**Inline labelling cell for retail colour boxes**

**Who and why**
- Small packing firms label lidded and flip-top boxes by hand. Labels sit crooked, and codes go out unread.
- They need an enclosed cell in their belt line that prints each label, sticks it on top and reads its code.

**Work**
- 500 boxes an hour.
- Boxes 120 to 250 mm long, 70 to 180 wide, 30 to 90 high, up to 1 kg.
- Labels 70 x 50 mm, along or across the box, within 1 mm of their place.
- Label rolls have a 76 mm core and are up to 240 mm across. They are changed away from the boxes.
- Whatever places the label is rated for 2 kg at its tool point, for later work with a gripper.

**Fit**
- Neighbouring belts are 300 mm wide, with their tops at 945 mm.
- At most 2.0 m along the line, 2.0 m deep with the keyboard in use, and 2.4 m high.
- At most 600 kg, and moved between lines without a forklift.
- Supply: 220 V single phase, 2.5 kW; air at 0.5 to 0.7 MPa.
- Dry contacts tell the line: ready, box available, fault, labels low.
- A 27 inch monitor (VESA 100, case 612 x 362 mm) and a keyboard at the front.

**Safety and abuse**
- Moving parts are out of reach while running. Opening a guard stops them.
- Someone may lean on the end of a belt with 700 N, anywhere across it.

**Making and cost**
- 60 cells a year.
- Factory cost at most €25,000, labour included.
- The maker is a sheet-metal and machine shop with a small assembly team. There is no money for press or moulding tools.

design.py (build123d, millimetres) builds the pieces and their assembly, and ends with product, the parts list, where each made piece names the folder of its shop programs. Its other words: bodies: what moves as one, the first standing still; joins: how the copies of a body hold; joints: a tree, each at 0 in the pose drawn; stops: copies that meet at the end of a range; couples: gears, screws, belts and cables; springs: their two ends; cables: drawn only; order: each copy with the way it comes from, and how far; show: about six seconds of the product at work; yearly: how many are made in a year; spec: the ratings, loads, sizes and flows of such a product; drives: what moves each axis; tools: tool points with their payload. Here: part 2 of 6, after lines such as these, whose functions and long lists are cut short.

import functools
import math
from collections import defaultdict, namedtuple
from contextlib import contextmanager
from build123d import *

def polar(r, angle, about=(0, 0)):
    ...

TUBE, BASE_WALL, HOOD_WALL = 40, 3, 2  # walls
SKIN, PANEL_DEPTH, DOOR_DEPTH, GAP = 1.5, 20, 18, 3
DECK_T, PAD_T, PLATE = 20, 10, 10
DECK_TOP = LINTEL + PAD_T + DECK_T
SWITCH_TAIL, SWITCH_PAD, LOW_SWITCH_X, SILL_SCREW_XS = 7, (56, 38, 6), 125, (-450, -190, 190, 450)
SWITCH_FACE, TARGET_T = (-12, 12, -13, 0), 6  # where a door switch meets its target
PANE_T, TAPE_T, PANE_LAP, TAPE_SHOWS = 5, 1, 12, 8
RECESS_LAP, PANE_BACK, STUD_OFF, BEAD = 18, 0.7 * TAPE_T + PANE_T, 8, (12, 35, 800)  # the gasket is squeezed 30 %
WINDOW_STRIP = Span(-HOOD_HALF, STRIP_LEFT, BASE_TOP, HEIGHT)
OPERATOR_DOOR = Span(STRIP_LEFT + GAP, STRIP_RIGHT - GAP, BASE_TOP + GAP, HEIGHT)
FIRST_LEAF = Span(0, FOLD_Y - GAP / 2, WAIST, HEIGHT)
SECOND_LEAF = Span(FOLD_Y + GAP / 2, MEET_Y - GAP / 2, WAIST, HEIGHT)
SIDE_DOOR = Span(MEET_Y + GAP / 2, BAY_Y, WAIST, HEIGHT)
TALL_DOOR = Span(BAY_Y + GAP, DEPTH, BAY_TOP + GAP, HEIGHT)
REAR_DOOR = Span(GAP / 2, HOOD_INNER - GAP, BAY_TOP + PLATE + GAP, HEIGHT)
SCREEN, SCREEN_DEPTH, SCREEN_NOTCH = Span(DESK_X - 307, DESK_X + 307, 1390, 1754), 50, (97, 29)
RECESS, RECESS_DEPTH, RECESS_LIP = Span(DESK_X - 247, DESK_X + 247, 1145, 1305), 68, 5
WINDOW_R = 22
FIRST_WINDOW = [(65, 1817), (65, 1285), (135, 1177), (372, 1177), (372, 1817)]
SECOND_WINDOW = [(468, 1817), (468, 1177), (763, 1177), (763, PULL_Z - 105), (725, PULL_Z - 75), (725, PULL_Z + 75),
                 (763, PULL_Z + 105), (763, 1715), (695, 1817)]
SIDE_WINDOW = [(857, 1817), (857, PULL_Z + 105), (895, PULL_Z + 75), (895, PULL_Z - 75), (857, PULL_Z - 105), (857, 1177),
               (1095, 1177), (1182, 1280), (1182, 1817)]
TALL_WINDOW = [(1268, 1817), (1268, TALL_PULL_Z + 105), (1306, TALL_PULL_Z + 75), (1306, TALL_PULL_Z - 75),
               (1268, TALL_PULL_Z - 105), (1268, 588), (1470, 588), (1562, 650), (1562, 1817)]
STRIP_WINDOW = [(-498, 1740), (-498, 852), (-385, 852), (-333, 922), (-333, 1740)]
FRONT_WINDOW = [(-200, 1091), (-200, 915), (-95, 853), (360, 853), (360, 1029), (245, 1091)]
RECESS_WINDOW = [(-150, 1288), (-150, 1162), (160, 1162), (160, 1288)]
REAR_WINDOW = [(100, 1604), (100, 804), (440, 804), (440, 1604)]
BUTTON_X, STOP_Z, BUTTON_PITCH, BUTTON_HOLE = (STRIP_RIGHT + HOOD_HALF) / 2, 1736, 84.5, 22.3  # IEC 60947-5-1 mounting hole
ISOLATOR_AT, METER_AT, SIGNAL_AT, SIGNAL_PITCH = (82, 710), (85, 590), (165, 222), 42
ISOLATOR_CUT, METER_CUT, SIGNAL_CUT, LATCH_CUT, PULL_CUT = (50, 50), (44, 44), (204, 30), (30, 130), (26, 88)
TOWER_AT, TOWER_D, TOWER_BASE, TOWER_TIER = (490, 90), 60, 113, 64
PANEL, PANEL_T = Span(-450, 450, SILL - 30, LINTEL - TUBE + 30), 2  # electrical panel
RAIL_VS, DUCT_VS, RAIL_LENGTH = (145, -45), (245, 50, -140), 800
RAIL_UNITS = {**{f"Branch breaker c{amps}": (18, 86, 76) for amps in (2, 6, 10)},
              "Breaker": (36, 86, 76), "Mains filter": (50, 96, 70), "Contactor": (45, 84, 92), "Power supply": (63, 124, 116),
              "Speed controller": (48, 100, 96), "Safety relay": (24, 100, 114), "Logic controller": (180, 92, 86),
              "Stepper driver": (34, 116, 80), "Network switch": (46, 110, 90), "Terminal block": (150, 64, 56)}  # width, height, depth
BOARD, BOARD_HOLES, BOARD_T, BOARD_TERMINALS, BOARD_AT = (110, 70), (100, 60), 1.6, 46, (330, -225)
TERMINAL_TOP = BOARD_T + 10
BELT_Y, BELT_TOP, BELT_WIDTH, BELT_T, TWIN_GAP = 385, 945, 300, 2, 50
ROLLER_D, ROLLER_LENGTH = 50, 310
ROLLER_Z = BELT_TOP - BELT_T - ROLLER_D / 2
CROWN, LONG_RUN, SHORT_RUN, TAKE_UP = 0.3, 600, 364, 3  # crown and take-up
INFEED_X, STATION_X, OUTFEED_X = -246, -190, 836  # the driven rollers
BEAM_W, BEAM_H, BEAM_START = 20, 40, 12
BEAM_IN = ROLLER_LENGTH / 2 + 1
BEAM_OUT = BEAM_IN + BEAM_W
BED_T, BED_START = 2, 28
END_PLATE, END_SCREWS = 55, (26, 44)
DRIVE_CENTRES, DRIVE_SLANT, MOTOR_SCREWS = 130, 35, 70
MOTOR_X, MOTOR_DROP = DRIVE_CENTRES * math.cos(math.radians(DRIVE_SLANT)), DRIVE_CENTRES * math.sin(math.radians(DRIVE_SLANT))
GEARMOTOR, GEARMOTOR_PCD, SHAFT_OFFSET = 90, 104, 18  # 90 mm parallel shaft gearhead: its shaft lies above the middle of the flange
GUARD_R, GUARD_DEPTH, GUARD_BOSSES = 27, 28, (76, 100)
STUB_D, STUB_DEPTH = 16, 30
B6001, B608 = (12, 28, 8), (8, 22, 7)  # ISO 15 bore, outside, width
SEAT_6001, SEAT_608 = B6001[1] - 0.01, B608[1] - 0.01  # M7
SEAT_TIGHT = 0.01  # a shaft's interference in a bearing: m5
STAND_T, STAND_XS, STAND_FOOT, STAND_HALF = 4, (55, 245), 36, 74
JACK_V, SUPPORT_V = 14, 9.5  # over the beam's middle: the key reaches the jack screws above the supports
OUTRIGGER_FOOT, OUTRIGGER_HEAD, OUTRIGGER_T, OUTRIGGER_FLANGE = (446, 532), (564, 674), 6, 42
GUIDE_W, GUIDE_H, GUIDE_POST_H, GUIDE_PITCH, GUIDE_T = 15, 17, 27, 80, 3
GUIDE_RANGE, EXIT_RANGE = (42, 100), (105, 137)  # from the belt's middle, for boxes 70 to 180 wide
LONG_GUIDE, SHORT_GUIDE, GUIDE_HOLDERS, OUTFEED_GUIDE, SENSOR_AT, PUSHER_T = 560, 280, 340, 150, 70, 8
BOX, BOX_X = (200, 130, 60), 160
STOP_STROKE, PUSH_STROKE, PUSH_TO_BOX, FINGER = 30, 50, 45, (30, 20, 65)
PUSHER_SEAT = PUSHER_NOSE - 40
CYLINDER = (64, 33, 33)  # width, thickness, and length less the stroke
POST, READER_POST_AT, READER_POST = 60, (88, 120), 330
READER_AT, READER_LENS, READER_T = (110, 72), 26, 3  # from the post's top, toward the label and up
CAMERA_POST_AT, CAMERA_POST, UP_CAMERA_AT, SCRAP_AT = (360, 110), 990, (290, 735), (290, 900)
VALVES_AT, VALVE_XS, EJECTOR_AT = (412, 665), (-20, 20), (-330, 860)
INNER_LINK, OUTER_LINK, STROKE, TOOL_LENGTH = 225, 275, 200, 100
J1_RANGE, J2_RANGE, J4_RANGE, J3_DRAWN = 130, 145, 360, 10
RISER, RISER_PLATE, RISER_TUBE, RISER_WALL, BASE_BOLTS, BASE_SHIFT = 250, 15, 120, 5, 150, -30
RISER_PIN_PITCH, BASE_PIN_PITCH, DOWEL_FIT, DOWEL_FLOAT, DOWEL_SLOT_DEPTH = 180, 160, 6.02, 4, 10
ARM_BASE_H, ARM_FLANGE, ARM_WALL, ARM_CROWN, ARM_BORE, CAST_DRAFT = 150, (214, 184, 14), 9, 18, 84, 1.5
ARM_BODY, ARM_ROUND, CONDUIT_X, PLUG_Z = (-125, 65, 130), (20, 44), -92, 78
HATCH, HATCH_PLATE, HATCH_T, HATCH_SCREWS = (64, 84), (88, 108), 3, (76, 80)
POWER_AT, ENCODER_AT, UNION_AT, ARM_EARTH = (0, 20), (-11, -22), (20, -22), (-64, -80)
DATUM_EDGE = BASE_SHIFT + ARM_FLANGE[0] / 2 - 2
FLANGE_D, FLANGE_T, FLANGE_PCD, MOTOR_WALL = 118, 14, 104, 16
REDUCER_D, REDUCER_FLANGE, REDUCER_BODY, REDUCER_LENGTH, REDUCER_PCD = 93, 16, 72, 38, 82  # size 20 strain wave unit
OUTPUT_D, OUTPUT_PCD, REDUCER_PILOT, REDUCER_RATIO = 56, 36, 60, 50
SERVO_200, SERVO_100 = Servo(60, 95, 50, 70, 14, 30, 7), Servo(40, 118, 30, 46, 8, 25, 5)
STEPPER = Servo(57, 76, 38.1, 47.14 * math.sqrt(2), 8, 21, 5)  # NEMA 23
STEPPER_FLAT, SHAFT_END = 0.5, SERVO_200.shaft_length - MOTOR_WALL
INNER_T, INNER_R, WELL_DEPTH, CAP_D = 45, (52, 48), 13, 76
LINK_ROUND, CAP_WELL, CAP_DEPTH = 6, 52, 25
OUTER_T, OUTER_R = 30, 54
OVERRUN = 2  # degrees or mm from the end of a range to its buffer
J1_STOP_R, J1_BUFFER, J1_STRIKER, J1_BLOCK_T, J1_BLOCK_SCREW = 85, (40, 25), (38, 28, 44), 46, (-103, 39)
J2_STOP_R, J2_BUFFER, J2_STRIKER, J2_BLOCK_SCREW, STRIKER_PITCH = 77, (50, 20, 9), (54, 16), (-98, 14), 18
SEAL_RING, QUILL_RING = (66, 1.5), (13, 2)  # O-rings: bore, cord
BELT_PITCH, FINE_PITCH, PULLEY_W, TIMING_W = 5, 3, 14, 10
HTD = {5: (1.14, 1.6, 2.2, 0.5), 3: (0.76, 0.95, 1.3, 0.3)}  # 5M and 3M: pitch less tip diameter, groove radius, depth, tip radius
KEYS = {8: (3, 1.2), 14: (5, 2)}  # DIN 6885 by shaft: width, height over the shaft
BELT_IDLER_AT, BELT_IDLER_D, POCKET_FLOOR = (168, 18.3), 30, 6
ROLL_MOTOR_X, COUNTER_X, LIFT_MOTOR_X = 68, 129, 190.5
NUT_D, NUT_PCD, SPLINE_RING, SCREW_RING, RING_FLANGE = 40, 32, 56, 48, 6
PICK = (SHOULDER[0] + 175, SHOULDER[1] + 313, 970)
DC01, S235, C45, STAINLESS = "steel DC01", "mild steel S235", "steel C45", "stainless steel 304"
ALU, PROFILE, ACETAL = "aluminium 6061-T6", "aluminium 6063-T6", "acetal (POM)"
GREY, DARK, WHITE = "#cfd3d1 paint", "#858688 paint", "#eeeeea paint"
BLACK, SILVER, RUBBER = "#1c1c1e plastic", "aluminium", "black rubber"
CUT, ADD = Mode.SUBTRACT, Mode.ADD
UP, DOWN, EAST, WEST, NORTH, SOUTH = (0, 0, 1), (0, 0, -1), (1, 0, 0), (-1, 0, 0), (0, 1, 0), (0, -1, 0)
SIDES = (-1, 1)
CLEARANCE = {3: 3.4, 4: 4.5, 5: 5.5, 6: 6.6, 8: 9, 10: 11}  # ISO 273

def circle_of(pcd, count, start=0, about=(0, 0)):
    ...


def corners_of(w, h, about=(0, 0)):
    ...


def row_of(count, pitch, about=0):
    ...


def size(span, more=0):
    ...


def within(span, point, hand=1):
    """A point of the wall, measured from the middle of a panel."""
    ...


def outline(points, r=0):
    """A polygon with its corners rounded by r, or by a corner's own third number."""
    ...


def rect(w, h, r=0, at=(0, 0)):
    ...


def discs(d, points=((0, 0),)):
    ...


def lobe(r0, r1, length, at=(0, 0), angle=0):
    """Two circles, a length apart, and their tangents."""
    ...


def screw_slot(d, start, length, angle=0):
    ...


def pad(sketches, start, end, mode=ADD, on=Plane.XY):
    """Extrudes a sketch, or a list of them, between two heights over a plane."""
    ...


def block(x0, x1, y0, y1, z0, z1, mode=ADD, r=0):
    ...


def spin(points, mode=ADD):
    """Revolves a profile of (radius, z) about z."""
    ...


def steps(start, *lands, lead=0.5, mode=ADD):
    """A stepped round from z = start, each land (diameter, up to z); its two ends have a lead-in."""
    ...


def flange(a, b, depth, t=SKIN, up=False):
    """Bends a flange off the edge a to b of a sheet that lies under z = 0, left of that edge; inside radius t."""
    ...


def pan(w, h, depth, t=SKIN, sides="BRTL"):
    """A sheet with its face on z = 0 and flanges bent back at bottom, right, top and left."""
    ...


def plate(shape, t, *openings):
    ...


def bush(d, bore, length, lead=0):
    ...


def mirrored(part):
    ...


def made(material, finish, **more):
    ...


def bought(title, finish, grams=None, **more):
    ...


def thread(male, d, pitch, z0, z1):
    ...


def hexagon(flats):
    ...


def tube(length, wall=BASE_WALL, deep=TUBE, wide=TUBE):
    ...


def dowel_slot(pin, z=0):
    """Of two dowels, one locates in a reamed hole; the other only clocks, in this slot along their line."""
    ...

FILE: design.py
@bought("flush pull 112 x 32", "#b9b6ba plastic", 25)
def make_door_pull():
    with BuildPart() as piece:
        pad(rect(32, 112, 5), 0, 3)
        pad(rect(PULL_CUT[0] - 0.6, PULL_CUT[1] - 0.6, 3), -15, 0)
        pad(rect(21, 82, 3), -13, 3, CUT)
    return piece.part


@bought("coded door switch 24 V with holding magnet, two channels", "#d9b21c plastic", 60)
def make_door_switch():
    with BuildPart() as piece:
        block(*SWITCH_FACE, -PANEL_DEPTH - 2, -SKIN - TARGET_T, r=2)
        block(*SWITCH_FACE[:2], -SWITCH_TAIL, 0, -58, -PANEL_DEPTH, r=2)
    return piece.part


@bought("coded bond-on target 24 x 13 x 6 with pole plate", "#d9b21c plastic", 6)
def make_door_target():
    """A door switch closes only on its target's code, and its magnet holds the door by the pole plate."""
    with BuildPart() as piece:
        block(*SWITCH_FACE, -SKIN - TARGET_T, -SKIN, r=2)
    return piece.part


@made(S235, GREY)
def make_switch_pad():  # lifts a switch over the rear door's flange
    return plate(rect(*SWITCH_PAD[:2], 3), SWITCH_PAD[2])


@bought("pot magnet catch 12 with M4 stud", "zinc steel", 16, threads=thread(True, 4, 0.7, 0, -6))
def make_magnet_catch():
    with BuildPart() as piece:
        steps(-6, (4, 0), (12, PANEL_DEPTH - SKIN), lead=0.4)
    return piece.part


# ---------------------------------------------------------------- pieces: operator's station
@bought("monitor 27 inch 220 V 30 W, VESA 100", "#232326 plastic", 3900)
def make_monitor():
    w, h = size(SCREEN, -2)
    with BuildPart() as piece:
        pad(rect(w, h, 3), -16, 2)
        pad(rect(w - 14, h - 26, at=(0, 6)), 1, 2, CUT)  # 598 x 336: 27 inch, 16:9
        pad(rect(360, 220, 30), -SCREEN_DEPTH, -16)
        pad([rect(10, 4, at=(u, -h / 2)) for u in row_of(4, 18, w / 2 - 48)], -10, -4)
        pad(discs(8, [(w / 2 - 30, 9 - h / 2)]), 2, 3)  # power button
    return piece.part


@bought("compact USB keyboard 5 V", "#2a2b30 plastic", 380)
def make_keyboard():
    return plate(rect(330, 120, 6), 13)


@bought("compact USB keyboard 5 V", "#b4b6ba plastic", 90)
def make_key_set():
    with BuildPart() as piece:
        pad(rect(316, 108), 0, 1)
        keys = [rect(16, 16, at=(x, y)) for x in row_of(15, 21) for y in row_of(5, 21) if y > -40 or abs(x) > 50]
        pad([*keys, rect(100, 16, at=(0, -42))], 1, 7)
    return piece.part


@bought("USB mouse 5 V", "#1d1c28 plastic", 85)
def make_mouse():
    with BuildPart() as piece:
        for z, w, length in ((0, 60, 104), (12, 64, 108), (24, 54, 88), (33, 30, 48), (35, 12, 20)):
            with BuildSketch(Plane.XY.offset(z)):
                Ellipse(w / 2, length / 2)
        loft()
    return piece.part


@bought("self-adhesive mouse mat", "#4a4560 plastic", 25, material="rubber")
def make_mouse_mat():
    return plate(rect(120, 122, 8), 2)


BUTTON_THREAD = thread(True, 22, 1, -1, -16)


@bought("emergency stop head 22, mushroom 40", "#d8231f plastic", 40, threads=BUTTON_THREAD)
def make_emergency_stop():
    with BuildPart() as piece:
        spin([(0, -16), (11, -16), (11, 0), (15, 0), (15, 20), (21, 22), (21, 34, 5), (0, 37)])
    return piece.part


@bought("emergency stop guard collar 22", "#f0cf1e plastic", 15)
def make_stop_collar():
    with BuildPart() as piece:
        spin([(11.15, 0), (30, 0), (33, 20), (30.5, 20), (28, 1), (11.15, 1)])
    return piece.part


@bought("selector switch head 22", BLACK, 25, threads=BUTTON_THREAD)
def make_selector():
    with BuildPart() as piece:
        steps(-16, (22, 0), (30, 12), lead=1)
        pad(lobe(4, 4, 22, polar(11, 225), 45), 12, 26)
    return piece.part


@bought("push button head 22, stainless", "stainless steel", 25, threads=BUTTON_THREAD)
def make_push_button():
    with BuildPart() as piece:
        spin([(0, -16), (11, -16), (11, 0), (13, 0), (12, 3), (9, 3), (9, 1), (8, 1), (8, 4), (0, 4)])
    return piece.part


@bought("legend plate 22", "#e8ecec plastic", 2)
def make_legend_plate():
    return plate(outline([(-15, -37, 2), (15, -37, 2), (15, 17, 14), (-15, 17, 14)]), 1, discs(BUTTON_HOLE))


@bought("contact block 24 V 3 A, two poles, with M22 ring nut", BLACK, 25, threads=thread(False, 22, 1, 0, -15))
def make_contact_block():
    with BuildPart() as piece:
        pad(discs(29), -16, 0)
        pad(rect(20, 20, 2), -44, -16)
        pad(discs(22), -15, 0, CUT)
    return piece.part


TOWER = "tower light 60, three colours, 24 V 5 W"


@bought(TOWER, "#e6e4e2 plastic", 220, threads=thread(True, 20, 1.5, 0, -12))
def make_tower_base():
    with BuildPart() as piece:
        steps(-12, (20, 0), (TOWER_D - 6, 60), (TOWER_D - 2, TOWER_BASE))
        pad([rect(22, 3, at=(0, z)) for z in row_of(4, 7, 88)], 25, 35, CUT, Plane.XZ)  # buzzer slots
    return piece.part


@bought(TOWER, "#12913a plastic", 70)
def make_green_tier():
    return bush(TOWER_D, 0, TOWER_TIER, 2)


@bought(TOWER, "#ff5a1e plastic", 70)
def make_amber_tier():
    return bush(TOWER_D, 0, TOWER_TIER, 2)


@bought(TOWER, "#ff9fa8 plastic", 80)
def make_red_tier():
    with BuildPart() as piece:
        spin([(0, 0), (TOWER_D / 2, 0, 2), (TOWER_D / 2, TOWER_TIER + 14, 9), (0, TOWER_TIER + 14)])
    return piece.part


@bought("cable gland M20", "#27336e plastic", 14, threads=thread(True, 20, 1.5, 0, -10))
def make_gland():
    with BuildPart() as piece:
        steps(-10, (20, 0), (22, 26), lead=1)
        pad(hexagon(25), 0, 6)
        pad(discs(14), -10, 26, CUT)
    return piece.part


@bought("gland lock nut M20", BLACK, 4, threads=thread(False, 20, 1.5, 0, 6))
def make_gland_nut():
    return plate(hexagon(26), 6, discs(20))


@bought("cable gland M25", BLACK, 22, threads=thread(True, 25, 1.5, 0, -10))
def make_harness_gland():
    with BuildPart() as piece:
        steps(-10, (25, 0), (28, 30), lead=1)
        pad(hexagon(30), 0, 6)
        pad(discs(18), -10, 30, CUT)
    return piece.part


@bought("gland lock nut M25", BLACK, 5, threads=thread(False, 25, 1.5, 0, 6))
def make_harness_gland_nut():
    return plate(hexagon(32), 6, discs(25))


def circular_connector(d):
    with BuildPart() as piece:
        steps(-14, (d, 0), (d + 1, 16), (d + 7, 36), (d - 1, 60), lead=1)
        pad(hexagon(d + 5), 0, 6)
    return piece.part


@bought("keyed power connector M32, 12 poles and leading earth, 400 V 10 A, socket with plug", "chrome", 210, threads=thread(True, 32, 1.5, 0, -14))
def make_arm_connector():
    return circular_connector(32)


@bought("connector lock nut M32", "chrome", 14, threads=thread(False, 32, 1.5, 0, 6))
def make_arm_connector_nut():
    return plate(hexagon(36), 6, discs(32))


@bought("keyed screened signal connector M25, 19 poles, 24 V 2 A, socket with plug", "chrome", 130, threads=thread(True, 25, 1.5, 0, -14))
def make_encoder_connector():
    return circular_connector(25)


def flush_unit(face, cut, depth):
    """A flange 4 thick on the panel, and a body through its cut-out."""
    pad(rect(*face, 3), 0, 4)
    pad(rect(cut[0] - 1, cut[1] - 1, 2), -depth, 0)


@bought("main isolator 220 V 25 A, two poles", "#e9c01c plastic", 190)
def make_isolator():
    with BuildPart() as piece:
        flush_unit((74, 74), ISOLATOR_CUT, 60)
    return piece.part


@bought("main isolator 220 V 25 A, two poles", "#d21c14 plastic", 30)
def make_isolator_knob():
    with BuildPart() as piece:
        steps(4, (66, 14), lead=1.5)
        pad(rect(14, 62, 5), 14, 30)
    return piece.part


@bought("panel voltmeter 220 V", "#9aa3a3 plastic", 70)
def make_voltmeter():
    with BuildPart() as piece:
        flush_unit((56, 64), METER_CUT, 40)
        pad(rect(42, 40, 2), 3, 4, CUT)
    return piece.part


@bought("feed-through socket strip 24 V, five ways", "stainless steel", 160)
def make_signal_strip():
    with BuildPart() as piece:
        flush_unit((232, 56), SIGNAL_CUT, 18)
        pad([rect(24, 18, 1, (u, 0)) for u in row_of(5, SIGNAL_PITCH)], -6, 4, CUT)
    return piece.part


@bought("keyed terminal plug 24 V, four poles", "#7fe02c plastic", 9)
def make_signal_plug():
    with BuildPart() as piece:
        pad(rect(24.04, 18.04, 1), -10, 8)
        pad([rect(3, 5, at=(u, 0)) for u in row_of(4, 5)], 4, 8, CUT)
    return piece.part


# ---------------------------------------------------------------- pieces: controls and air
@bought("filter regulator G1/4, 0.5 to 0.7 MPa, with pressure switch and dump valve 24 V", BLACK, 750)
def make_air_unit():
    upright = Plane((0, 0, 45), EAST, NORTH)
    with BuildPart() as piece:
        pad(rect(96, 36, 3), 0, 3)
        pad(rect(56, 50, 5), 3, 72)
        pad(discs(42), 72, 88)  # gauge
        pad(discs(36), 25, 70, on=upright)  # knob
        pad(discs(44), -120, -25, on=upright)  # bowl
        pad(discs(12), -138, -120, on=upright)  # drain
        pad(discs(18, [(0, 45)]), -46, 46, on=Plane.YZ)  # push-in ports for 10 mm tube
    return piece.part


@bought("filter fan 120 x 25, 24 V 4 W", BLACK, 180)
def make_fan():
    with BuildPart() as piece:
        pad(rect(120, 120, 6), 0, 25)
        pad(discs(114), 0, 25, CUT)
        pad(discs(44), 2, 25)
        pad([rect(116, 4), rect(4, 116)], 22, 25)
        pad([outline([polar(20, a), polar(54, a + 10), polar(54, a + 42), polar(20, a + 35)]) for a in range(0, 360, 60)], 8, 14)
    return piece.part


@made("galvanised steel DX51D", "zinc steel")
def make_electrical_panel():
    """It lies on the front of two cross tubes; its flanges pass between them."""
    x, y = size(PANEL)[0] / 2 - 2 * PANEL_T, size(PANEL)[1] / 2 - 35
    with BuildPart() as piece:
        pad([rect(2 * x, 2 * y), rect(2 * x - 20, size(PANEL)[1], 3)], -PANEL_T, 0)
        for s in SIDES:
            flange((s * x, -s * y), (s * x, s * y), TUBE, PANEL_T)
    return piece.part


@bought("top hat rail 35 x 7.5, EN 60715", "zinc steel", 260)
def make_din_rail():
    half = [(13.5, 0), (13.5, 6.5), (17.5, 6.5), (17.5, 7.5), (12.5, 7.5), (12.5, 1)]
    with BuildPart() as piece:
        pad(outline([*half, *[(-y, z) for y, z in half[::-1]]]), -RAIL_LENGTH / 2, RAIL_LENGTH / 2, on=Plane.YZ)
    return piece.part


@bought("slotted wiring duct 40 x 60", "#8d9297 plastic", 330)
def make_wiring_duct():
    with BuildPart() as piece:
        pad(rect(RAIL_LENGTH, 40), 0, 60)
        pad(rect(RAIL_LENGTH, 36), 2, 60, CUT)
        pad([rect(14, 40, at=(u, 0)) for u in row_of(19, 40)], 14, 60, CUT)
    return piece.part


def rail_unit(w, h, deep):
    """A housing with two terminal shoulders; its foot hooks behind the lips of an EN 60715 rail."""
    with BuildPart() as piece:
        pad(rect(w, h), 4, deep - 18)
        pad(rect(w, h - 36), deep - 18, deep)
        pad(rect(w - 8, h - 56), deep - 1, deep, CUT)
        pad(rect(w, 35.1), 6.45, 7.5, CUT)
        pad(rect(w, 33.8), 4, 6.45, CUT)
        pad([rect(5, 6, at=(u, side * (h / 2 - 9))) for u in row_of(max(int(w / 16), 2), 12) for side in SIDES], deep - 23, deep, CUT)
    return piece.part


@bought("residual current and overcurrent breaker 220 V 16 A", "#eeeeea plastic", 220)
def make_breaker():
    return rail_unit(*RAIL_UNITS["Breaker"])


@bought("circuit breaker C2, live and neutral, 220 V 2 A", "#eeeeea plastic", 110)
def make_branch_breaker_c2():
    return rail_unit(*RAIL_UNITS["Branch breaker c2"])


@bought("circuit breaker C6, live and neutral, 220 V 6 A", "#eeeeea plastic", 110)
def make_branch_breaker_c6():
    return rail_unit(*RAIL_UNITS["Branch breaker c6"])


@bought("circuit breaker C10, live and neutral, 220 V 10 A", "#eeeeea plastic", 110)
def make_branch_breaker_c10():
    return rail_unit(*RAIL_UNITS["Branch breaker c10"])


@bought("mains filter 220 V 16 A", "#b8bcc0 plastic", 450)
def make_mains_filter():
    return rail_unit(*RAIL_UNITS["Mains filter"])


@bought("safety contactor 220 V 18 A, coil 24 V", "#3c4046 plastic", 370)
def make_contactor():
    return rail_unit(*RAIL_UNITS["Contactor"])


@bought("power supply 220 V to 24 V 10 A", "#aeb4bb plastic", 1000)
def make_power_supply():
    return rail_unit(*RAIL_UNITS["Power supply"])


@bought("motor speed controller 220 V 40 W", "#e4e0d2 plastic", 260)
def make_speed_controller():
    return rail_unit(*RAIL_UNITS["Speed controller"])


@bought("safety relay 24 V, two channels, manual reset, instant and 0.5 s delayed contacts", "#e7c51d plastic", 200)
def make_safety_relay():
    return rail_unit(*RAIL_UNITS["Safety relay"])


@bought("PLC 24 V 12 W, 32 inputs, 32 outputs, Ethernet", "#34383e plastic", 800)
def make_logic_controller():
    return rail_unit(*RAIL_UNITS["Logic controller"])


@bought("stepper driver 24 V 4.2 A, 3000 microsteps a turn", "#22262a plastic", 280)
def make_stepper_driver():
    return rail_unit(*RAIL_UNITS["Stepper driver"])


@bought("Ethernet switch 24 V 30 W, eight ports with PoE", "#2e4a72 plastic", 320)
def make_network_switch():
    return rail_unit(*RAIL_UNITS["Network switch"])


@bought("terminal block row 24 A, with a fuse for each branch", "#8d9297 plastic", 420)
def make_terminal_block():
    return rail_unit(*RAIL_UNITS["Terminal block"])


def cabinet_box(w, deep, high, sockets):
    """A case on two mounting ears, with its sockets toward the front."""
    with BuildPart() as piece:
        pad(rect(w + 40, deep - 20, 4), 0, 3)
        pad(rect(w, deep, 4), 0, high)
        pad([rect(6, deep - 40, at=(x, 0)) for x in row_of(int(w / 24), 20)], high - 6, high, CUT)
        pad([rect(34, 22, 3, (x, high / 2)) for x in row_of(sockets, 50)], deep / 2, deep / 2 + 14, on=Plane.XZ)
    return piece.part


@bought("industrial PC 220 V 150 W", "#30343a paint", 5500)
def make_computer():
    return cabinet_box(280, 230, 110, 5)


@bought("four-axis servo controller 220 V 1 kW, 6 A peak an axis, with safe torque off, dynamic braking and brake output", "#d8d8d2 paint", 9500)
def make_arm_controller():
    return cabinet_box(380, 230, 170, 5)


@bought("four-relay board 110 x 70, 24 V 2 W, with changeover contacts", "green plastic", 110)
def make_relay_board():
    """One relay for each signal to the line, between two rows of terminals."""
    with BuildPart() as piece:
        pad(rect(*BOARD), 0, BOARD_T)
        pad([rect(12, 28, at=(x, 0)) for x in row_of(4, 18)], BOARD_T, BOARD_T + 16)
        pad([rect(10, 44, at=(side * BOARD_TERMINALS, 0)) for side in SIDES], BOARD_T, TERMINAL_TOP)
        pad(discs(3.2, corners_of(*BOARD_HOLES)), 0, BOARD_T, CUT)
    return piece.part


@bought("hexagon spacer M3 x 10, male and female", "brass", 2, threads=thread(True, 3, 0.5, 0, -6))
def make_board_spacer():
    with BuildPart() as piece:
        pad(hexagon(5.5), 0, 10)
        pad(discs(3), -6, 0)
    return piece.part


@bought("earth ring lug M6 with serrated lock washer", "brass", 3)
def make_earth_lug():
    return plate(lobe(7, 3, 12, angle=90), 2)


@bought("weld-on earth stud M6 with ring lug, lock washer and nut", "steel", 8, material=S235)
def make_earth_stud():
    with BuildPart() as piece:
        steps(0, (12, 4), (6, 16))
        pad(hexagon(10), 4, 9)
    return piece.part


@bought("valve manifold, two 5/2 valves 24 V 1 W with exhaust throttles, one with a sandwich regulator", "#d5d7da plastic", 700)
def make_valve_manifold():
    with BuildPart() as piece:
        pad(rect(110, 60, 2), 0, 22)
        pad([rect(16, 84, 2, (x, 6)) for x in VALVE_XS], 22, 54)
        pad(discs(14, [(VALVE_XS[1], -24)]), 54, 76)  # sets the pusher to 0.125 MPa, 25 N
    return piece.part


@bought("vacuum ejector with supply and blow-off valves and vacuum switch 24 V 2 W", "#3d5f9c plastic", 220)
def make_ejector():
    with BuildPart() as piece:
        pad(rect(24, 110, 2), 0, 5)
        pad(rect(20, 80, 2), 5, 62)
        pad(discs(14, [(0, 22)]), 62, 90)  # silencer
    return piece.part


# ---------------------------------------------------------------- pieces: glazing
def window(span, points, grow=0):
    """A window's opening on its panel, or an outline parallel to it."""
    with BuildSketch() as sketch:
        add(outline([within(span, p) for p in points], WINDOW_R))
        if grow:
            offset(amount=grow)
    return sketch.sketch


def pane(span, points, lap=PANE_LAP):
    return plate(window(span, points, lap), PANE_T)


def gasket(span, points, lap=PANE_LAP):
    """Black closed-cell foam, stuck to the pane; its inner edge shows round the opening."""
    return plate(window(span, points, lap), TAPE_T, window(span, points, -TAPE_SHOWS))


@bought("weld stud M5 x 10 with wide flange 12", "steel", 2, threads=thread(True, 5, 0.8, 2, 10), material=S235)
def make_pane_stud():
    with BuildPart() as piece:
        steps(0, (12, 1), (5, 10), lead=0)
        chamfer(piece.edges().sort_by(Axis.Z)[-1], 0.5)
    return piece.part


@bought("shouldered retaining nut M5, flange 30, for 5 mm panes", "zinc steel", 14, threads=thread(False, 5, 0.8, 2, 12), material=S235)
def make_pane_nut():
    """Seats on the stud's flange, 2 mm from the pane's edge, so that the pane can grow; its flange laps 7 over the pane."""
    with BuildPart() as piece:
        steps(1, (12, PANE_BACK), (30, PANE_BACK + 2), lead=0)
        pad(hexagon(10), PANE_BACK + 2, 12)
        steps(0, (5.5, 2), (5, 12), lead=0, mode=CUT)
    return piece.part


@made(PROFILE, SILVER)
def make_strip_bead():
    return plate(rect(*BEAD[:2]), BEAD[2])


@made("PC", "clear")
def make_first_pane():
    return pane(FIRST_LEAF, FIRST_WINDOW)


@made("foam", RUBBER)
def make_first_gasket():
    return gasket(FIRST_LEAF, FIRST_WINDOW)


@made("PC", "clear")
def make_second_pane():
    return pane(SECOND_LEAF, SECOND_WINDOW)


@made("foam", RUBBER)
def make_second_gasket():
    return gasket(SECOND_LEAF, SECOND_WINDOW)


@made("PC", "clear")
def make_side_pane():
    return pane(SIDE_DOOR, SIDE_WINDOW)


@made("foam", RUBBER)
def make_side_gasket():
    return gasket(SIDE_DOOR, SIDE_WINDOW)


@made("PC", "clear")
def make_tall_pane():
    return pane(TALL_DOOR, TALL_WINDOW)


@made("foam", RUBBER)
def make_tall_gasket():
    return gasket(TALL_DOOR, TALL_WINDOW)


@made("PC", "clear")
def make_strip_pane():
    return pane(WINDOW_STRIP, STRIP_WINDOW)


@made("foam", RUBBER)
def make_strip_gasket():
    return gasket(WINDOW_STRIP, STRIP_WINDOW)


@made("PC", "clear")
def make_front_pane():
    return pane(OPERATOR_DOOR, FRONT_WINDOW)


@made("foam", RUBBER)
def make_front_gasket():
    return gasket(OPERATOR_DOOR, FRONT_WINDOW)


@made("PC", "clear")
def make_recess_pane():
    return pane(RECESS, RECESS_WINDOW, RECESS_LAP)


@made("foam", RUBBER)
def make_recess_gasket():
    return gasket(RECESS, RECESS_WINDOW, RECESS_LAP)


@made("PC", "clear")
def make_rear_pane():
    return pane(REAR_DOOR, REAR_WINDOW)


@made("foam", RUBBER)
def make_rear_gasket():
    return gasket(REAR_DOOR, REAR_WINDOW)


# ---------------------------------------------------------------- pieces: conveyors
def tip_d(teeth, pitch=BELT_PITCH):
    return round(teeth * pitch / math.pi - HTD[pitch][0], 2)


def shaft_hole(d, keyed):
    """A bore, with its keyway toward +x."""
    with BuildSketch() as sketch:
        Circle(d / 2)
        if keyed:
            wide, proud = KEYS[d]
            Rectangle(d / 2 + proud + 0.2, wide, align=(Align.MIN, Align.CENTER))
    return sketch.sketch


def groove_centres(teeth, pitch=BELT_PITCH):
    _, r, depth, _ = HTD[pitch]
    return circle_of(tip_d(teeth, pitch) - 2 * (depth - r), teeth)


def toothed(teeth, bore, pitch=BELT_PITCH, keyed=False):
    """An HTD pulley: round grooves that flare outward, between teeth with rounded tips."""
    _, r, _, tip_r = HTD[pitch]
    rim = tip_d(teeth, pitch) / 2
    with BuildPart() as piece:
        with BuildSketch():
            Circle(rim)
            add([lobe(r, r + 0.35, 3, at, 360 * k / teeth) for k, at in enumerate(groove_centres(teeth, pitch))], mode=CUT)
            fillet([v for v in vertices() if math.hypot(v.X, v.Y) > rim - 0.01], tip_r)
            add(shaft_hole(bore, keyed), mode=CUT)
        extrude(amount=PULLEY_W)
    return piece.part


def flanged(teeth, bore, hub=None, pitch=BELT_PITCH):
    """A pulley whose flanges keep the belt on; one with a hub (diameter, length) is keyed."""
    with BuildPart() as piece:
        add(toothed(teeth, bore, pitch))
        for z in (0, PULLEY_W - 1.2):
            pad(discs(round(tip_d(teeth, pitch)) + 5), z, z + 1.2)
        if hub:
            pad(discs(hub[0]), PULLEY_W, PULLEY_W + hub[1])
        pad(shaft_hole(bore, hub), 0, 2 * PULLEY_W, CUT)
    return piece.part


def belt(d0, d1, centres, t, width):
    return plate(lobe(d0 / 2 + t, d1 / 2 + t, centres), width, lobe(d0 / 2, d1 / 2, centres))


def timing_belt(teeth0, teeth1, centres, pitch=BELT_PITCH):
    return belt(tip_d(teeth0, pitch), tip_d(teeth1, pitch), centres, HTD[pitch][0], TIMING_W)


def taut(wheels, offset, closed=False):
    """One face of a band: each wheel is a middle and a radius, negative where it is passed clockwise. Gives its ends."""
    runs = []
    for (a, ra), (b, rb) in zip(wheels, wheels[1:] + wheels[:closed]):
        angle = math.degrees(math.atan2(b[1] - a[1], b[0] - a[0]) - math.acos((ra - rb) / math.dist(a, b)))
        runs.append(Line(polar(ra + offset, angle, a), polar(rb + offset, angle, b)))
    for before, after in zip(runs, runs[1:] + runs[:closed]):
        TangentArc(before @ 1, after @ 0, tangent=before % 1)
    return runs[0] @ 0, runs[-1] @ 1


def slotted_section(w, h, slots_across, slots_up, slot):
    """Corners of a profile with T-slots; slot is the mouth, lip, chamber and depth."""
    mouth, lip, chamber, depth = slot
    half = [(mouth / 2, 0), (mouth / 2, lip), (chamber / 2, lip), (chamber / 2, depth - (chamber - mouth) / 2), (mouth / 2, depth)]
    notch = [*[(-s, d) for s, d in half], *half[::-1]]
    points = []
    for k, (long, deep, places) in enumerate([(w, h, slots_across), (h, w, slots_up)] * 2):
        side = [(-long / 2, -deep / 2), *[(c + s, d - deep / 2) for c in places for s, d in notch]]
        points += [((p := complex(*q) * 1j ** k).real, p.imag) for q in side]
    return points


BEAM_SECTION = slotted_section(BEAM_W, BEAM_H, [0], [-10, 10], (5.4, 1.8, 10, 5.6))
POST_SECTION = slotted_section(POST, POST, [-15, 15], [-15, 15], (8.2, 2.4, 16, 9))
POST_HOLLOW = [(-9, -9), (9, -9), (9, 9), (-9, 9)]
POST_SCREWS = corners_of(POST / 2, POST / 2)


def beam(run):
    return plate(outline(BEAM_SECTION), run - 2 * BEAM_START)


@made(PROFILE, SILVER)
def make_infeed_beam():
    return beam(LONG_RUN)


@made(PROFILE, SILVER)
def make_station_beam():
    return beam(LONG_RUN)


@made(PROFILE, SILVER)
def make_outfeed_beam():
    return beam(SHORT_RUN)


def bed(run, *openings):
    with BuildPart() as piece:
        pan(run - 2 * BED_START, 2 * BEAM_IN, 34, BED_T, "BT")
        if openings:
            pad(list(openings), -BED_T, 0, CUT)
    return piece.part


STOP_X = BOX_X + (BOX[0] + FINGER[0]) / 2


@made(STAINLESS, "stainless steel")
def make_infeed_bed():
    return bed(LONG_RUN)


@made(STAINLESS, "stainless steel")
def make_station_bed():
    return bed(LONG_RUN, rect(FINGER[0] + 4, FINGER[1] + 4, 3, (STOP_X - STATION_X - LONG_RUN / 2, 0)))


@made(STAINLESS, "stainless steel")
def make_outfeed_bed():
    return bed(SHORT_RUN)


@made(ALU, SILVER)
def make_roller():
    """One crown under each of the twin belts; their outer slopes centre a wide belt."""
    r, lane = ROLLER_D / 2, (BELT_WIDTH + TWIN_GAP) / 4
    half = [(r, TWIN_GAP / 2 - 5), (r - CROWN, TWIN_GAP / 2), (r, lane - 30), (r, lane + 30), (r - CROWN, ROLLER_LENGTH / 2), (0, ROLLER_LENGTH / 2)]
    with BuildPart() as piece:
        spin([*half, *[(x, -z) for x, z in half[::-1]]])
        for end in SIDES:
            mouth, floor = end * ROLLER_LENGTH / 2, end * (ROLLER_LENGTH / 2 - STUB_DEPTH - 2)
            spin([(0, mouth), (STUB_D / 2 + 0.5, mouth), (STUB_D / 2, mouth - end * 0.5), (STUB_D / 2, floor), (0, floor)], CUT)
    return piece.part


def journal(pulley_end=None):
    """Pressed 0.05 tight into the roller; the bearing seat is 12 m5."""
    shoulder = BEAM_OUT - ROLLER_LENGTH / 2
    tail = [(B6001[0], shoulder + pulley_end)] if pulley_end else []
    with BuildPart() as piece:
        steps(-STUB_DEPTH, (STUB_D + 0.05, 0), (17, shoulder), (B6001[0] + SEAT_TIGHT, shoulder + B6001[2] + 1), *tail)
    return piece.part


@made(C45, "blackened steel")
def make_short_journal():
    return journal()


@made(C45, "blackened steel")
def make_drive_journal():
    return journal(PLATE + 7 + PULLEY_W)


def end_plate():
    with BuildPart() as piece:
        pad(discs(BEAM_H), 0, PLATE)
        block(0, END_PLATE, -BEAM_H / 2, BEAM_H / 2, 0, PLATE)
        pad(discs(SEAT_6001), PLATE - B6001[2], PLATE, CUT)
        pad(discs(22), 0, PLATE, CUT)
    return piece.part


@made(ALU, SILVER)
def make_drive_end_plate():
    return end_plate()


@made(ALU, SILVER)
def make_tail_end_plate():
    with BuildPart() as piece:
        add(end_plate())
        pad([screw_slot(5, (x - TAKE_UP, 0), 2 * TAKE_UP) for x in END_SCREWS], 0, PLATE, CUT)
    return piece.part


@made(ALU, SILVER)
def make_jack_block():
    return plate(outline([(-21, -9), (8, -9), (8, BEAM_H / 2), (-8, BEAM_H / 2), (-8, 8), (-21, 8)], 2), PLATE)


@made(ALU, SILVER)
def make_motor_plate():
    high = BEAM_H / 2 + round(MOTOR_DROP) + SHAFT_OFFSET + 46
    return plate(rect(100, high, 3, (0, BEAM_H / 2 - high / 2)), PLATE, discs(74, [(0, -MOTOR_DROP - SHAFT_OFFSET)]),
                 *[screw_slot(5, (x - TAKE_UP, 0), 2 * TAKE_UP) for x in row_of(2, MOTOR_SCREWS)])


GEARED = "speed-controlled gear motor 220 V 40 W, 12.5:1, with tachogenerator"


@bought(GEARED, "#34323f paint", 2800)
def make_gearmotor():
    with BuildPart() as piece:
        pad(rect(GEARMOTOR, GEARMOTOR, 5), -60, 0)
        steps(-185, (66, -165), (GEARMOTOR - 2, -59), lead=2)
        pad(discs(36, [(0, SHAFT_OFFSET)]), 0, 3)
        pad(discs(12.1, [(0, SHAFT_OFFSET)]), -20, 3, CUT)
    return piece.part


@bought(GEARED, "steel", 46)
def make_gearmotor_shaft():
    with BuildPart() as piece:
        steps(-19.9, (12, 32))
    return piece.part


@bought("timing pulley HTD 5M, 20 teeth, bore 12", SILVER, 22)
def make_conveyor_pulley():
    return flanged(20, 12)


@bought("timing belt HTD 360-5M-10", RUBBER, 14, material="rubber")
def make_conveyor_drive_belt():
    return timing_belt(20, 20, DRIVE_CENTRES)


@made("aluminium 5052-H32", SILVER)
def make_guard_back():  # shuts the guard against fingers
    x, y = polar(GEARMOTOR_PCD / 2, 135 + DRIVE_SLANT, polar(SHAFT_OFFSET, DRIVE_SLANT - 90, (DRIVE_CENTRES, 0)))
    head = lobe(6, 6, 2 * abs(y), (x, -abs(y)), 90)  # clears a gearmotor screw, on either hand
    return plate(lobe(GUARD_R, GUARD_R, DRIVE_CENTRES), SKIN, discs(20, [(0, 0), (DRIVE_CENTRES, 0)]), head)


@made("PA12", "#e9e8e2 plastic")
def make_belt_guard():
    with BuildPart() as piece:
        pad(lobe(GUARD_R, GUARD_R, DRIVE_CENTRES), SKIN, GUARD_DEPTH)
        fillet(piece.edges().group_by(Axis.Z)[-1], 2.5)
        pad(lobe(GUARD_R - 2.5, GUARD_R - 2.5, DRIVE_CENTRES), 0, GUARD_DEPTH - 2.5, CUT)
        pad([lobe(1.75, 1.75, 20, (x, -10), 90) for x in row_of(11, 9.5, 72)], GUARD_DEPTH - 2.5, GUARD_DEPTH, CUT)
        pad(discs(9, [(x, 0) for x in GUARD_BOSSES]), SKIN, GUARD_DEPTH)
    return piece.part


GREEN = "#3f8a86 plastic"  # the belts are stretched 0.3 % as fitted


@bought("antistatic PU conveyor belt 300 x 2, endless 1353", GREEN, 900, material="rubber")
def make_infeed_belt():
    return belt(ROLLER_D, ROLLER_D, LONG_RUN, BELT_T, BELT_WIDTH)

@bought("antistatic PU conveyor belt 125 x 2, endless 1353", GREEN, 380, material="rubber")
def make_station_belt():
    return belt(ROLLER_D, ROLLER_D, LONG_RUN, BELT_T, (BELT_WIDTH - TWIN_GAP) / 2)


@bought("antistatic PU conveyor belt 300 x 2, endless 882", GREEN, 600, material="rubber")
def make_outfeed_belt():
    return belt(ROLLER_D, ROLLER_D, SHORT_RUN, BELT_T, BELT_WIDTH)


BEAM_OVER_DECK = ROLLER_Z - DECK_TOP


@made(S235, WHITE)
def make_conveyor_stand():
    x, top = STAND_HALF, BEAM_OVER_DECK + SUPPORT_V
    with BuildPart() as piece:
        pad(outline([(-x, 2 * STAND_T), (x, 2 * STAND_T), (x, top, 5), (-x, top, 5)]), -STAND_T, 0)
        flange((-x, 2 * STAND_T), (x, 2 * STAND_T), STAND_FOOT, STAND_T)
        pad(rect(110, 66, 10, (0, 65)), -STAND_T, 0, CUT)
    return piece.part


def outrigger():
    """Stands on the deck and leans out over the base's rail; its origin is the inner end of its foot."""
    foot, near, far = (x - OUTRIGGER_FOOT[0] for x in (OUTRIGGER_FOOT[1], *OUTRIGGER_HEAD))
    under, top, t = BEAM_OVER_DECK - BEAM_H / 2 - 3, BEAM_OVER_DECK + SUPPORT_V, OUTRIGGER_T
    with BuildPart() as piece:
        pad(outline([(0, 2 * t), (foot, 2 * t), (foot, 20, 3), (near + 15, 20, 5), (near + 65, under, 8), (far, under, 4),
                     (far, top, 4), (near, top, 4), (near, under, 4), (0, under, 5)]), -t, 0)
        flange((0, 2 * t), (foot, 2 * t), OUTRIGGER_FLANGE, t)
    return piece.part


@made(S235, WHITE)
def make_right_outrigger():
    return outrigger()


@made(S235, WHITE)
def make_left_outrigger():
    return mirrored(outrigger())


def guide(length):
    """Both ends taper, to lead the boxes in."""
    x, y = length / 2, GUIDE_W / 2
    half = [(x - 20, -y), (x, -2), (x, 2), (x - 20, y)]
    return plate(outline([*half, *[(-u, -v) for u, v in half]]), GUIDE_H)


@made("HDPE", BLACK)
def make_short_guide():
    return guide(SHORT_GUIDE)


@made("HDPE", BLACK)
def make_long_guide():
    return guide(LONG_GUIDE)


@made(ALU, SILVER)
def make_guide_post():
    return plate(rect(GUIDE_PITCH + 16, BEAM_W - 2, 2), GUIDE_POST_H)


def guide_plate(narrow, wide):
    reach = BEAM_IN + BEAM_W / 2
    length = reach - narrow + 16
    slots = [screw_slot(4, (x, reach - wide), wide - narrow, 90) for x in row_of(2, GUIDE_PITCH)]
    return plate(rect(GUIDE_PITCH + 20, length, 4, (0, (length - GUIDE_W) / 2)), GUIDE_T, *slots)


@made(STAINLESS, "stainless steel")
def make_guide_plate():
    return guide_plate(*GUIDE_RANGE)


@made(STAINLESS, "stainless steel")
def make_exit_guide_plate():
    return guide_plate(*EXIT_RANGE)


@bought("T-slot nut strip 96, two M4", "zinc steel", 26)
def make_nut_strip():
    half = [(2.6, 1.6), (2.6, 0), (4.8, 0), (4.8, -1.4), (2.6, -3.6)]
    with BuildPart() as piece:
        pad(outline([*half, *[(-y, z) for y, z in half[::-1]]]), -48, 48, on=Plane.YZ)
    return piece.part


@bought("photoelectric sensor 24 V 1 W, diffuse", "#a3171f plastic", 20)
def make_box_sensor():
    with BuildPart() as piece:
        pad(rect(33, 15, 2), 0, 12)
        pad(discs(7, [(-4.5, 6), (4.5, 6)]), 6.5, 8, CUT, Plane.XZ)
    return piece.part


STOPPER, PUSHER = (f"guided cylinder 16 x {stroke}, 0.6 MPa, with two magnetic switches" for stroke in (STOP_STROKE, PUSH_STROKE))
RODS = [(-23, 0), (0, 0), (23, 0)]


def cylinder_body(stroke):
    wide, thick, length = CYLINDER
    with BuildPart() as piece:
        pad(rect(wide, thick, 2), -length - stroke, 0)
        pad(discs(10.1, RODS), -length - stroke + 3, 0, CUT)
        pad(discs(16.1), -stroke - 24, -16, CUT)
        pad([rect(4, 6, at=(x, thick / 2)) for x in (-5, 5)], -length - stroke, 0, CUT)  # switch grooves
    return piece.part


def cylinder_rods(stroke):
    """Drawn in; the piston meets the end of its bore both ways."""
    with BuildPart() as piece:
        pad(rect(62, 25, 3), 5, 13)
        pad(discs(10, RODS), -stroke - 28, 5)
        pad(discs(16), -stroke - 24, -stroke - 16)
    return piece.part


@bought(STOPPER, SILVER, 290)
def make_stop_cylinder():
    return cylinder_body(STOP_STROKE)


@bought(STOPPER, "steel", 160)
def make_stop_piston():
    return cylinder_rods(STOP_STROKE)


@bought(PUSHER, SILVER, 370)
def make_pusher_cylinder():
    return cylinder_body(PUSH_STROKE)


@bought(PUSHER, "steel", 190)
def make_pusher_piston():
    return cylinder_rods(PUSH_STROKE)


@made(ALU, SILVER)
def make_stop_foot():
    return plate(rect(104, 44, 4), PLATE)


@made(ACETAL, "white plastic")
def make_stop_finger():
    return plate(rect(FINGER[0], FINGER[2], 2, (0, FINGER[2] / 2)), FINGER[1])


@made(ALU, SILVER)
def make_pusher_plate():
    slots = [screw_slot(4, (x, -BEAM_IN - BEAM_W / 2 - PUSHER_SEAT), 30, -90) for x in row_of(2, GUIDE_PITCH)]
    return plate(rect(GUIDE_PITCH + 24, 76, 4), PUSHER_T, *slots)


@made(ACETAL, "white plastic")
def make_pusher_face():
    return plate(rect(110, 46, 4), 12)


@bought("colour box 200 x 130 x 60", "#2f7fb8 paint", 450, material="card", prop=True)
def make_colour_box():
    with BuildPart() as piece:
        pad(rect(*BOX[:2]), 0, BOX[2])
    return piece.part


# ---------------------------------------------------------------- pieces: vision
@made(PROFILE, SILVER)
def make_reader_post():
    return plate(outline(POST_SECTION), READER_POST, outline(POST_HOLLOW))


@made(PROFILE, SILVER)
def make_camera_post():
    return plate(outline(POST_SECTION), CAMERA_POST, outline(POST_HOLLOW))


@made(ALU, SILVER)
def make_post_foot():
    return plate(rect(110, 70, 5), 15)


@made("aluminium 5052-H32", "black anodised aluminium")
def make_reader_plate():
    """x points at the label; the upright cheek holds the reader tilted down at it."""
    x0, x1, y = READER_AT[0] - 30, READER_AT[0] + 30, READER_LENS - READER_T
    with BuildPart() as piece:
        pad(outline([(-POST / 2, -POST / 2, 8), (POST / 2, -POST / 2, 8), (x1, y - 18, 4), (x1, y), (x0, y), (x0, y - 6), (POST / 2, y - 6),
                     (POST / 2, POST / 2, 8), (-POST / 2, POST / 2, 8)]), -READER_T, 0)
        flange((x1, y), (x0, y), READER_AT[1] + 30, READER_T, up=True)
    return piece.part


CAMERA_REACH = math.dist(CAMERA_POST_AT, (BOX_X, BELT_Y))


@made(ALU, "black anodised aluminium")
def make_camera_arm():
    return plate(lobe(44, 26, CAMERA_REACH, angle=math.degrees(math.atan2(BELT_Y - CAMERA_POST_AT[1], BOX_X - CAMERA_POST_AT[0]))), PLATE)


@made(ALU, "black anodised aluminium")
def make_camera_foot():
    return plate(rect(130, 50, 5), PLATE)


@bought("GigE camera 5 Mpx 24 V 3 W, C-mount", "#2b2d31 paint", 90, threads=thread(False, 25.4, 0.794, 44, 38))
def make_camera():
    with BuildPart() as piece:
        pad(rect(30, 30, 2), 0, 44)
        block(15, 23, -8, 8, 6, 20)  # socket
        pad(discs(25.4), 38, 44, CUT)
    return piece.part


@bought("C-mount lens 16 mm with ring light 24 V 6 W", BLACK, 260, threads=thread(True, 25.4, 0.794, 0, -4))
def make_lens():
    with BuildPart() as piece:
        steps(-4, (25.4, 0), (30, 10), (33, 18), (30, 38))
        pad(discs(22), 35, 38, CUT)
    return piece.part


@bought("C-mount lens 16 mm with ring light 24 V 6 W", "white plastic", 140)
def make_ring_light():
    with BuildPart() as piece:
        spin([(15, 24), (45, 24, 2), (45, 42), (41, 42), (22, 32), (15, 32)])
    return piece.part


@bought("code reader 24 V 5 W, Ethernet", "#e0b818 plastic", 170)
def make_code_reader():
    with BuildPart() as piece:
        pad(rect(44, 40, 4), -46, 0)
        pad(discs(28, [(0, -READER_LENS)]), -26, -20, on=Plane.XZ)
    return piece.part


@made(STAINLESS, "stainless steel")
def make_scrap_stand():
    high = PICK[2] - DECK_TOP
    with BuildPart() as piece:
        block(-50, 50, 6, high - 6, -3, 0)
        flange((-50, 6), (50, 6), 40, 3)
        flange((50, high - 6), (-50, high - 6), 80, 3, up=True)
    return piece.part


# ---------------------------------------------------------------- pieces: arm
@bought("ISO2338 6x16", "steel")
def make_dowel():
    return bush(6, 0, 16, 0.6)


BASE_PINS = [(BASE_SHIFT, v) for v in row_of(2, BASE_PIN_PITCH)]


@made(S235, WHITE)
def make_riser_foot():
    return plate(rect(220, 220, 12), RISER_PLATE, discs(60))


@made(S235, WHITE)
def make_riser_column():
    return tube(RISER - 2 * RISER_PLATE, RISER_WALL, RISER_TUBE, RISER_TUBE)


@made(S235, WHITE)
def make_riser_head():
    return plate(rect(ARM_FLANGE[0] + 4, ARM_FLANGE[1] + 4, 12), RISER_PLATE, discs(60))


def tapered(x0, x1, wide, radii, z0, z1):
    """A block, rounded at its rear and front corners, that narrows upward by the casting's draft."""
    corners = [(x0, -wide / 2, radii[0]), (x1, -wide / 2, radii[1]), (x1, wide / 2, radii[1]), (x0, wide / 2, radii[0])]
    extrude(Pos(0, 0, z0) * outline(corners).face(), z1 - z0, taper=CAST_DRAFT)


def arm_hollow(stock=0):
    back, front, waist = ARM_BODY
    wall = ARM_WALL - stock * math.tan(math.radians(CAST_DRAFT))
    with BuildPart() as piece:
        tapered(back + wall, front - wall, waist - 2 * wall, [r - wall for r in ARM_ROUND], -stock, ARM_BASE_H - ARM_CROWN)
        fillet(piece.edges().group_by(Axis.Z)[-1], 4)
    return piece.part


def arm_casting(stock=0):
    """The base as cast, with stock on its sole and on its crown."""
    long, wide, thick = ARM_FLANGE
    back, front, waist = ARM_BODY
    grown = stock * math.tan(math.radians(CAST_DRAFT))
    with BuildPart() as piece:
        tapered(BASE_SHIFT - long / 2 - grown, BASE_SHIFT + long / 2 + grown, wide + 2 * grown, [20 + grown] * 2, -stock, thick)
        tapered(back, front, waist, ARM_ROUND, thick, ARM_BASE_H + stock)
        fillet([e for e in piece.edges().filter_by_position(Axis.Z, thick - 0.1, thick + 0.1) if abs(e.center().Y) < waist / 2 + 1
                and back - 1 < e.center().X < front + 1], 3)
        add(arm_hollow(stock), mode=CUT)
    return piece.part


@made("aluminium A356", WHITE)
def make_arm_base():
    with BuildPart() as piece:
        add(arm_casting())
        pad([discs(ARM_BORE)], ARM_BASE_H - ARM_CROWN - 1, ARM_BASE_H, CUT)
        pad(rect(10, ARM_FLANGE[1], at=(DATUM_EDGE + 5, 0)), 0, ARM_FLANGE[2], CUT)
        add(hatch(), mode=CUT)
        dowel_slot(BASE_PINS[1])
    return piece.part


def hatch():
    """The opening through which the shoulder motor and the harness are plugged in."""
    with BuildPart() as piece:
        pad(rect(*HATCH, 9, (0, PLUG_Z)), ARM_BODY[0], ARM_BODY[0] + 2 * ARM_WALL, on=Plane.YZ)
    return piece.part


@made("aluminium 5052-H32", SILVER)
def make_connector_plate():
    return plate(rect(*HATCH_PLATE, 6), HATCH_T, discs(32.4, [POWER_AT]), discs(25.4, [ENCODER_AT]), discs(14.4, [UNION_AT]),
                 discs(CLEARANCE[4], corners_of(*HATCH_SCREWS)))


@bought("push-in bulkhead union M14 x 1 for 6 mm tube", "#2c58b0 plastic", 22, threads=thread(True, 14, 1, 0, -20))
def make_bulkhead_union():
    with BuildPart() as piece:
        steps(-22, (14, 12))
        pad(hexagon(17), 0, 4)
        steps(-22, (6, -8), (4, -2), (6, 12), lead=0, mode=CUT)
    return piece.part


@bought("bulkhead nut M14 x 1", "brass", 3, threads=thread(False, 14, 1, 0, 6))
def make_bulkhead_union_nut():
    return plate(hexagon(17), 6, discs(14))


def o_ring(bore, cord):
    with BuildPart() as piece:
        Torus((bore + cord) / 2, cord / 2)
    return piece.part


@bought("ORING 66x1.5", RUBBER, material="rubber NBR")
def make_reducer_seal():
    return o_ring(*SEAL_RING)


@bought("ORING 13x2", RUBBER, material="rubber NBR")
def make_quill_seal():
    return o_ring(*QUILL_RING)


@made(ALU, SILVER)
def make_shoulder_flange():
    """Pilots: into the base, into the reducer, and round the motor's."""
    with BuildPart() as piece:
        steps(FLANGE_T - MOTOR_WALL, (ARM_BORE - 0.06, 0), (FLANGE_D, FLANGE_T), (REDUCER_PILOT - 0.05, FLANGE_T + 2))
        steps(FLANGE_T - MOTOR_WALL, (SERVO_200.pilot, FLANGE_T + 2), mode=CUT)
    return piece.part


def servo_stator(servo):
    """The flange's face is z = 0, and the shaft points up; the corners behind the flange are clear for its screws."""
    side, length, pilot, pcd, shaft, _, thick = servo
    with BuildPart() as piece:
        pad(rect(side, side, side / 14), 22 - length, 0)
        pad(discs(side / 3.4, circle_of(pcd + side / 10, 4, 45)), 22 - length, -thick, CUT)
        steps(-length, (side - 3, 23 - length), lead=1)  # encoder cap
        pad(discs(pilot - 0.04), 0, 2.5)
        pad([rect(14, 10, 2, (0, z - length)) for z in (12, 30)], side / 2 - 5, side / 2 + 7, on=Plane.XZ)  # keyed sockets
        pad(discs(shaft + 0.1), 24 - length, 2.5, CUT)
        pad(discs(side / 2 + 0.6), 31.9 - length, -14.9, CUT)
    return piece.part


def servo_rotor(servo):
    with BuildPart() as piece:
        steps(24.5 - servo.length, (servo.shaft, 32 - servo.length), (servo.side / 2, -15), (servo.shaft, servo.shaft_length))
        if servo is STEPPER:
            block(-4, 4, servo.shaft / 2 - STEPPER_FLAT, servo.shaft, 6, servo.shaft_length, CUT)
        else:
            wide, proud = KEYS[servo.shaft]
            block(0, servo.shaft / 2 + proud, -wide / 2, wide / 2, 8, servo.shaft_length - 1)
    return piece.part


BIG_SERVO = "AC servo motor 220 V 200 W 0.64 N m, absolute encoder, shaft seal"
QUILL_SERVO = "AC servo motor 220 V 100 W 0.32 N m, absolute encoder, spring-applied brake 24 V"


@bought(BIG_SERVO, "#26272b paint", 680)
def make_swing_motor():
    return servo_stator(SERVO_200)


@bought(BIG_SERVO, "steel", 220)
def make_swing_rotor():
    return servo_rotor(SERVO_200)


@bought(QUILL_SERVO, "#26272b paint", 540)
def make_quill_motor():
    """One lifts the quill and one rolls it; the quill drops unless both are held."""
    return servo_stator(SERVO_100)


@bought(QUILL_SERVO, "steel", 120)
def make_quill_rotor():
    return servo_rotor(SERVO_100)


REDUCER = "strain wave reducer size 20, 50:1, 25 N m, with crossed roller bearing and lip seal"


@bought(REDUCER, "blackened steel", 560)
def make_circular_spline():
    with BuildPart() as piece:
        steps(0, (REDUCER_D, REDUCER_FLANGE), (REDUCER_BODY, REDUCER_LENGTH - 4))
        steps(0, (REDUCER_PILOT, 2.5), (52.2, 22), (62.1, 30), (OUTPUT_D + 0.1, REDUCER_LENGTH - 4), lead=0, mode=CUT)
        r, cord = SEAL_RING[0] / 2, SEAL_RING[1]
        spin([(r, 0), (r + 1.4 * cord, 0), (r + 1.4 * cord, 0.8 * cord), (r, 0.8 * cord)], CUT)
    return piece.part


@bought(REDUCER, "steel", 320)
def make_flexspline():
    with BuildPart() as piece:
        steps(3, (52, 22.05), (62, 29.95), (OUTPUT_D - 0.04, REDUCER_LENGTH), lead=0.3)
        pad(discs(50), 3, 21, CUT)
    return piece.part


@bought(REDUCER, "brass", 100)
def make_wave_generator():
    """Keyed; a screw draws the floor of its bore onto the shaft's end, which holds it both ways."""
    with BuildPart() as piece:
        steps(3, (49.9, 12), (26, SHAFT_END + 3))
        pad(shaft_hole(SERVO_200.shaft, True), 3, SHAFT_END, CUT)
    return piece.part


@made(ALU, WHITE)
def make_inner_link():
    elbow = (INNER_LINK, 0)
    with BuildPart() as piece:
        pad(lobe(*INNER_R, INNER_LINK), 0, INNER_T)
        fillet(piece.edges().group_by(Axis.Z)[-1], LINK_ROUND)
        pad(discs(OUTPUT_D), 0, 2, CUT)  # pilot of the shoulder's output
        pad(discs(CAP_WELL), INNER_T - CAP_DEPTH, INNER_T, CUT)
        pad(discs(REDUCER_BODY + 4, [elbow]), INNER_T - WELL_DEPTH + 2, INNER_T, CUT)
        pad(discs(OUTPUT_D, [elbow]), INNER_T - WELL_DEPTH, INNER_T, CUT)  # pilot of the elbow's output
        pad(discs(CAP_WELL, [elbow]), 0, 14, CUT)
        pad([rect(76, 34, 10, (144, y)) for y in (-21, 21)], 0, INNER_T - 10, CUT)  # pockets beside a rib
    return piece.part


@made("aluminium 5052-H32", WHITE)
def make_joint_cap():
    return plate(discs(CAP_D), 2)


@bought("rubber buffer 40 x 25, 85 Shore A, with M8 x 15 stud", RUBBER, 60, threads=thread(True, 8, 1.25, 0, -15))
def make_stop_buffer():
    """Stops the stretched arm and its rated load from full speed."""
    with BuildPart() as piece:
        steps(-15, (8, 0), J1_BUFFER)
    return piece.part


def past_range(limit, along, aside):
    """A point beside a link that stands against its buffer: so far out along the link, and so far ahead of it."""
    return polar(aside, limit + OVERRUN + 90, polar(along, limit + OVERRUN))


def both_sides(half):
    return [*half, *[(x, -y) for x, y in half[::-1]]]


J1_FACE, J2_FACE = J1_STRIKER[1] / 2 + J1_BUFFER[1], J2_STRIKER[1] / 2 + J2_BUFFER[1]


@made(ALU, SILVER)
def make_shoulder_stop():
    """Stands round the harness gland, and backs a buffer on each flank."""
    near, far = (past_range(J1_RANGE, J1_STOP_R + u, J1_FACE) for u in (-35, 19))
    return plate(outline(both_sides([near, far, (CONDUIT_X - 26, far[1])]), 3), J1_BLOCK_T, discs(38, [(CONDUIT_X, 0)]))


@made(ALU, SILVER)
def make_shoulder_striker():
    return plate(rect(*J1_STRIKER[:2], 2), J1_STRIKER[2])


@made(ALU, SILVER)
def make_elbow_stop():
    near, far = (past_range(J2_RANGE, J2_STOP_R + u, J2_FACE) for u in row_of(2, J2_BUFFER[0] + 4))
    return plate(outline(both_sides([near, far, (far[0] - 12, far[1])]), 2), PLATE)


@made(ALU, SILVER)
def make_elbow_striker():
    return plate(rect(*J2_STRIKER, 2), PLATE)


@bought("rubber buffer pad 50 x 20 x 9, 85 Shore A", RUBBER, 11, material="rubber")
def make_elbow_buffer():
    """Stops the outer link and its rated load from full speed; the two links keep it from buckling."""
    return plate(rect(*J2_BUFFER[:2]), J2_BUFFER[2])


@made(ALU, WHITE)
def make_outer_link():
    """Its top is z = 0."""
    with BuildPart() as piece:
        pad(lobe(OUTER_R, OUTER_R, OUTER_LINK), -OUTER_T, 0)
        pad(discs(REDUCER_D + 1), -OUTER_T, -MOTOR_WALL, CUT)
        pad(discs(REDUCER_PILOT - 0.05), -MOTOR_WALL - 2, -MOTOR_WALL)
        pad([discs(SERVO_200.pilot), discs(SPLINE_RING, [(OUTER_LINK, 0)]), discs(18, [(COUNTER_X, 0)])], -OUTER_T, 0, CUT)
        for z in (-OUTER_T, -B608[2]):
            pad(discs(SEAT_608, [(COUNTER_X, 0)]), z, z + B608[2], CUT)
        pad([rect(30, 76, 10, (99, 0)), rect(82, 62, 10, (190, 0))], POCKET_FLOOR - OUTER_T, 0, CUT)
        pad(lobe(3.5, 3.5, 2 * TAKE_UP, polar(TAKE_UP, -90, BELT_IDLER_AT), 90), -OUTER_T, 0, CUT)
    return piece.part
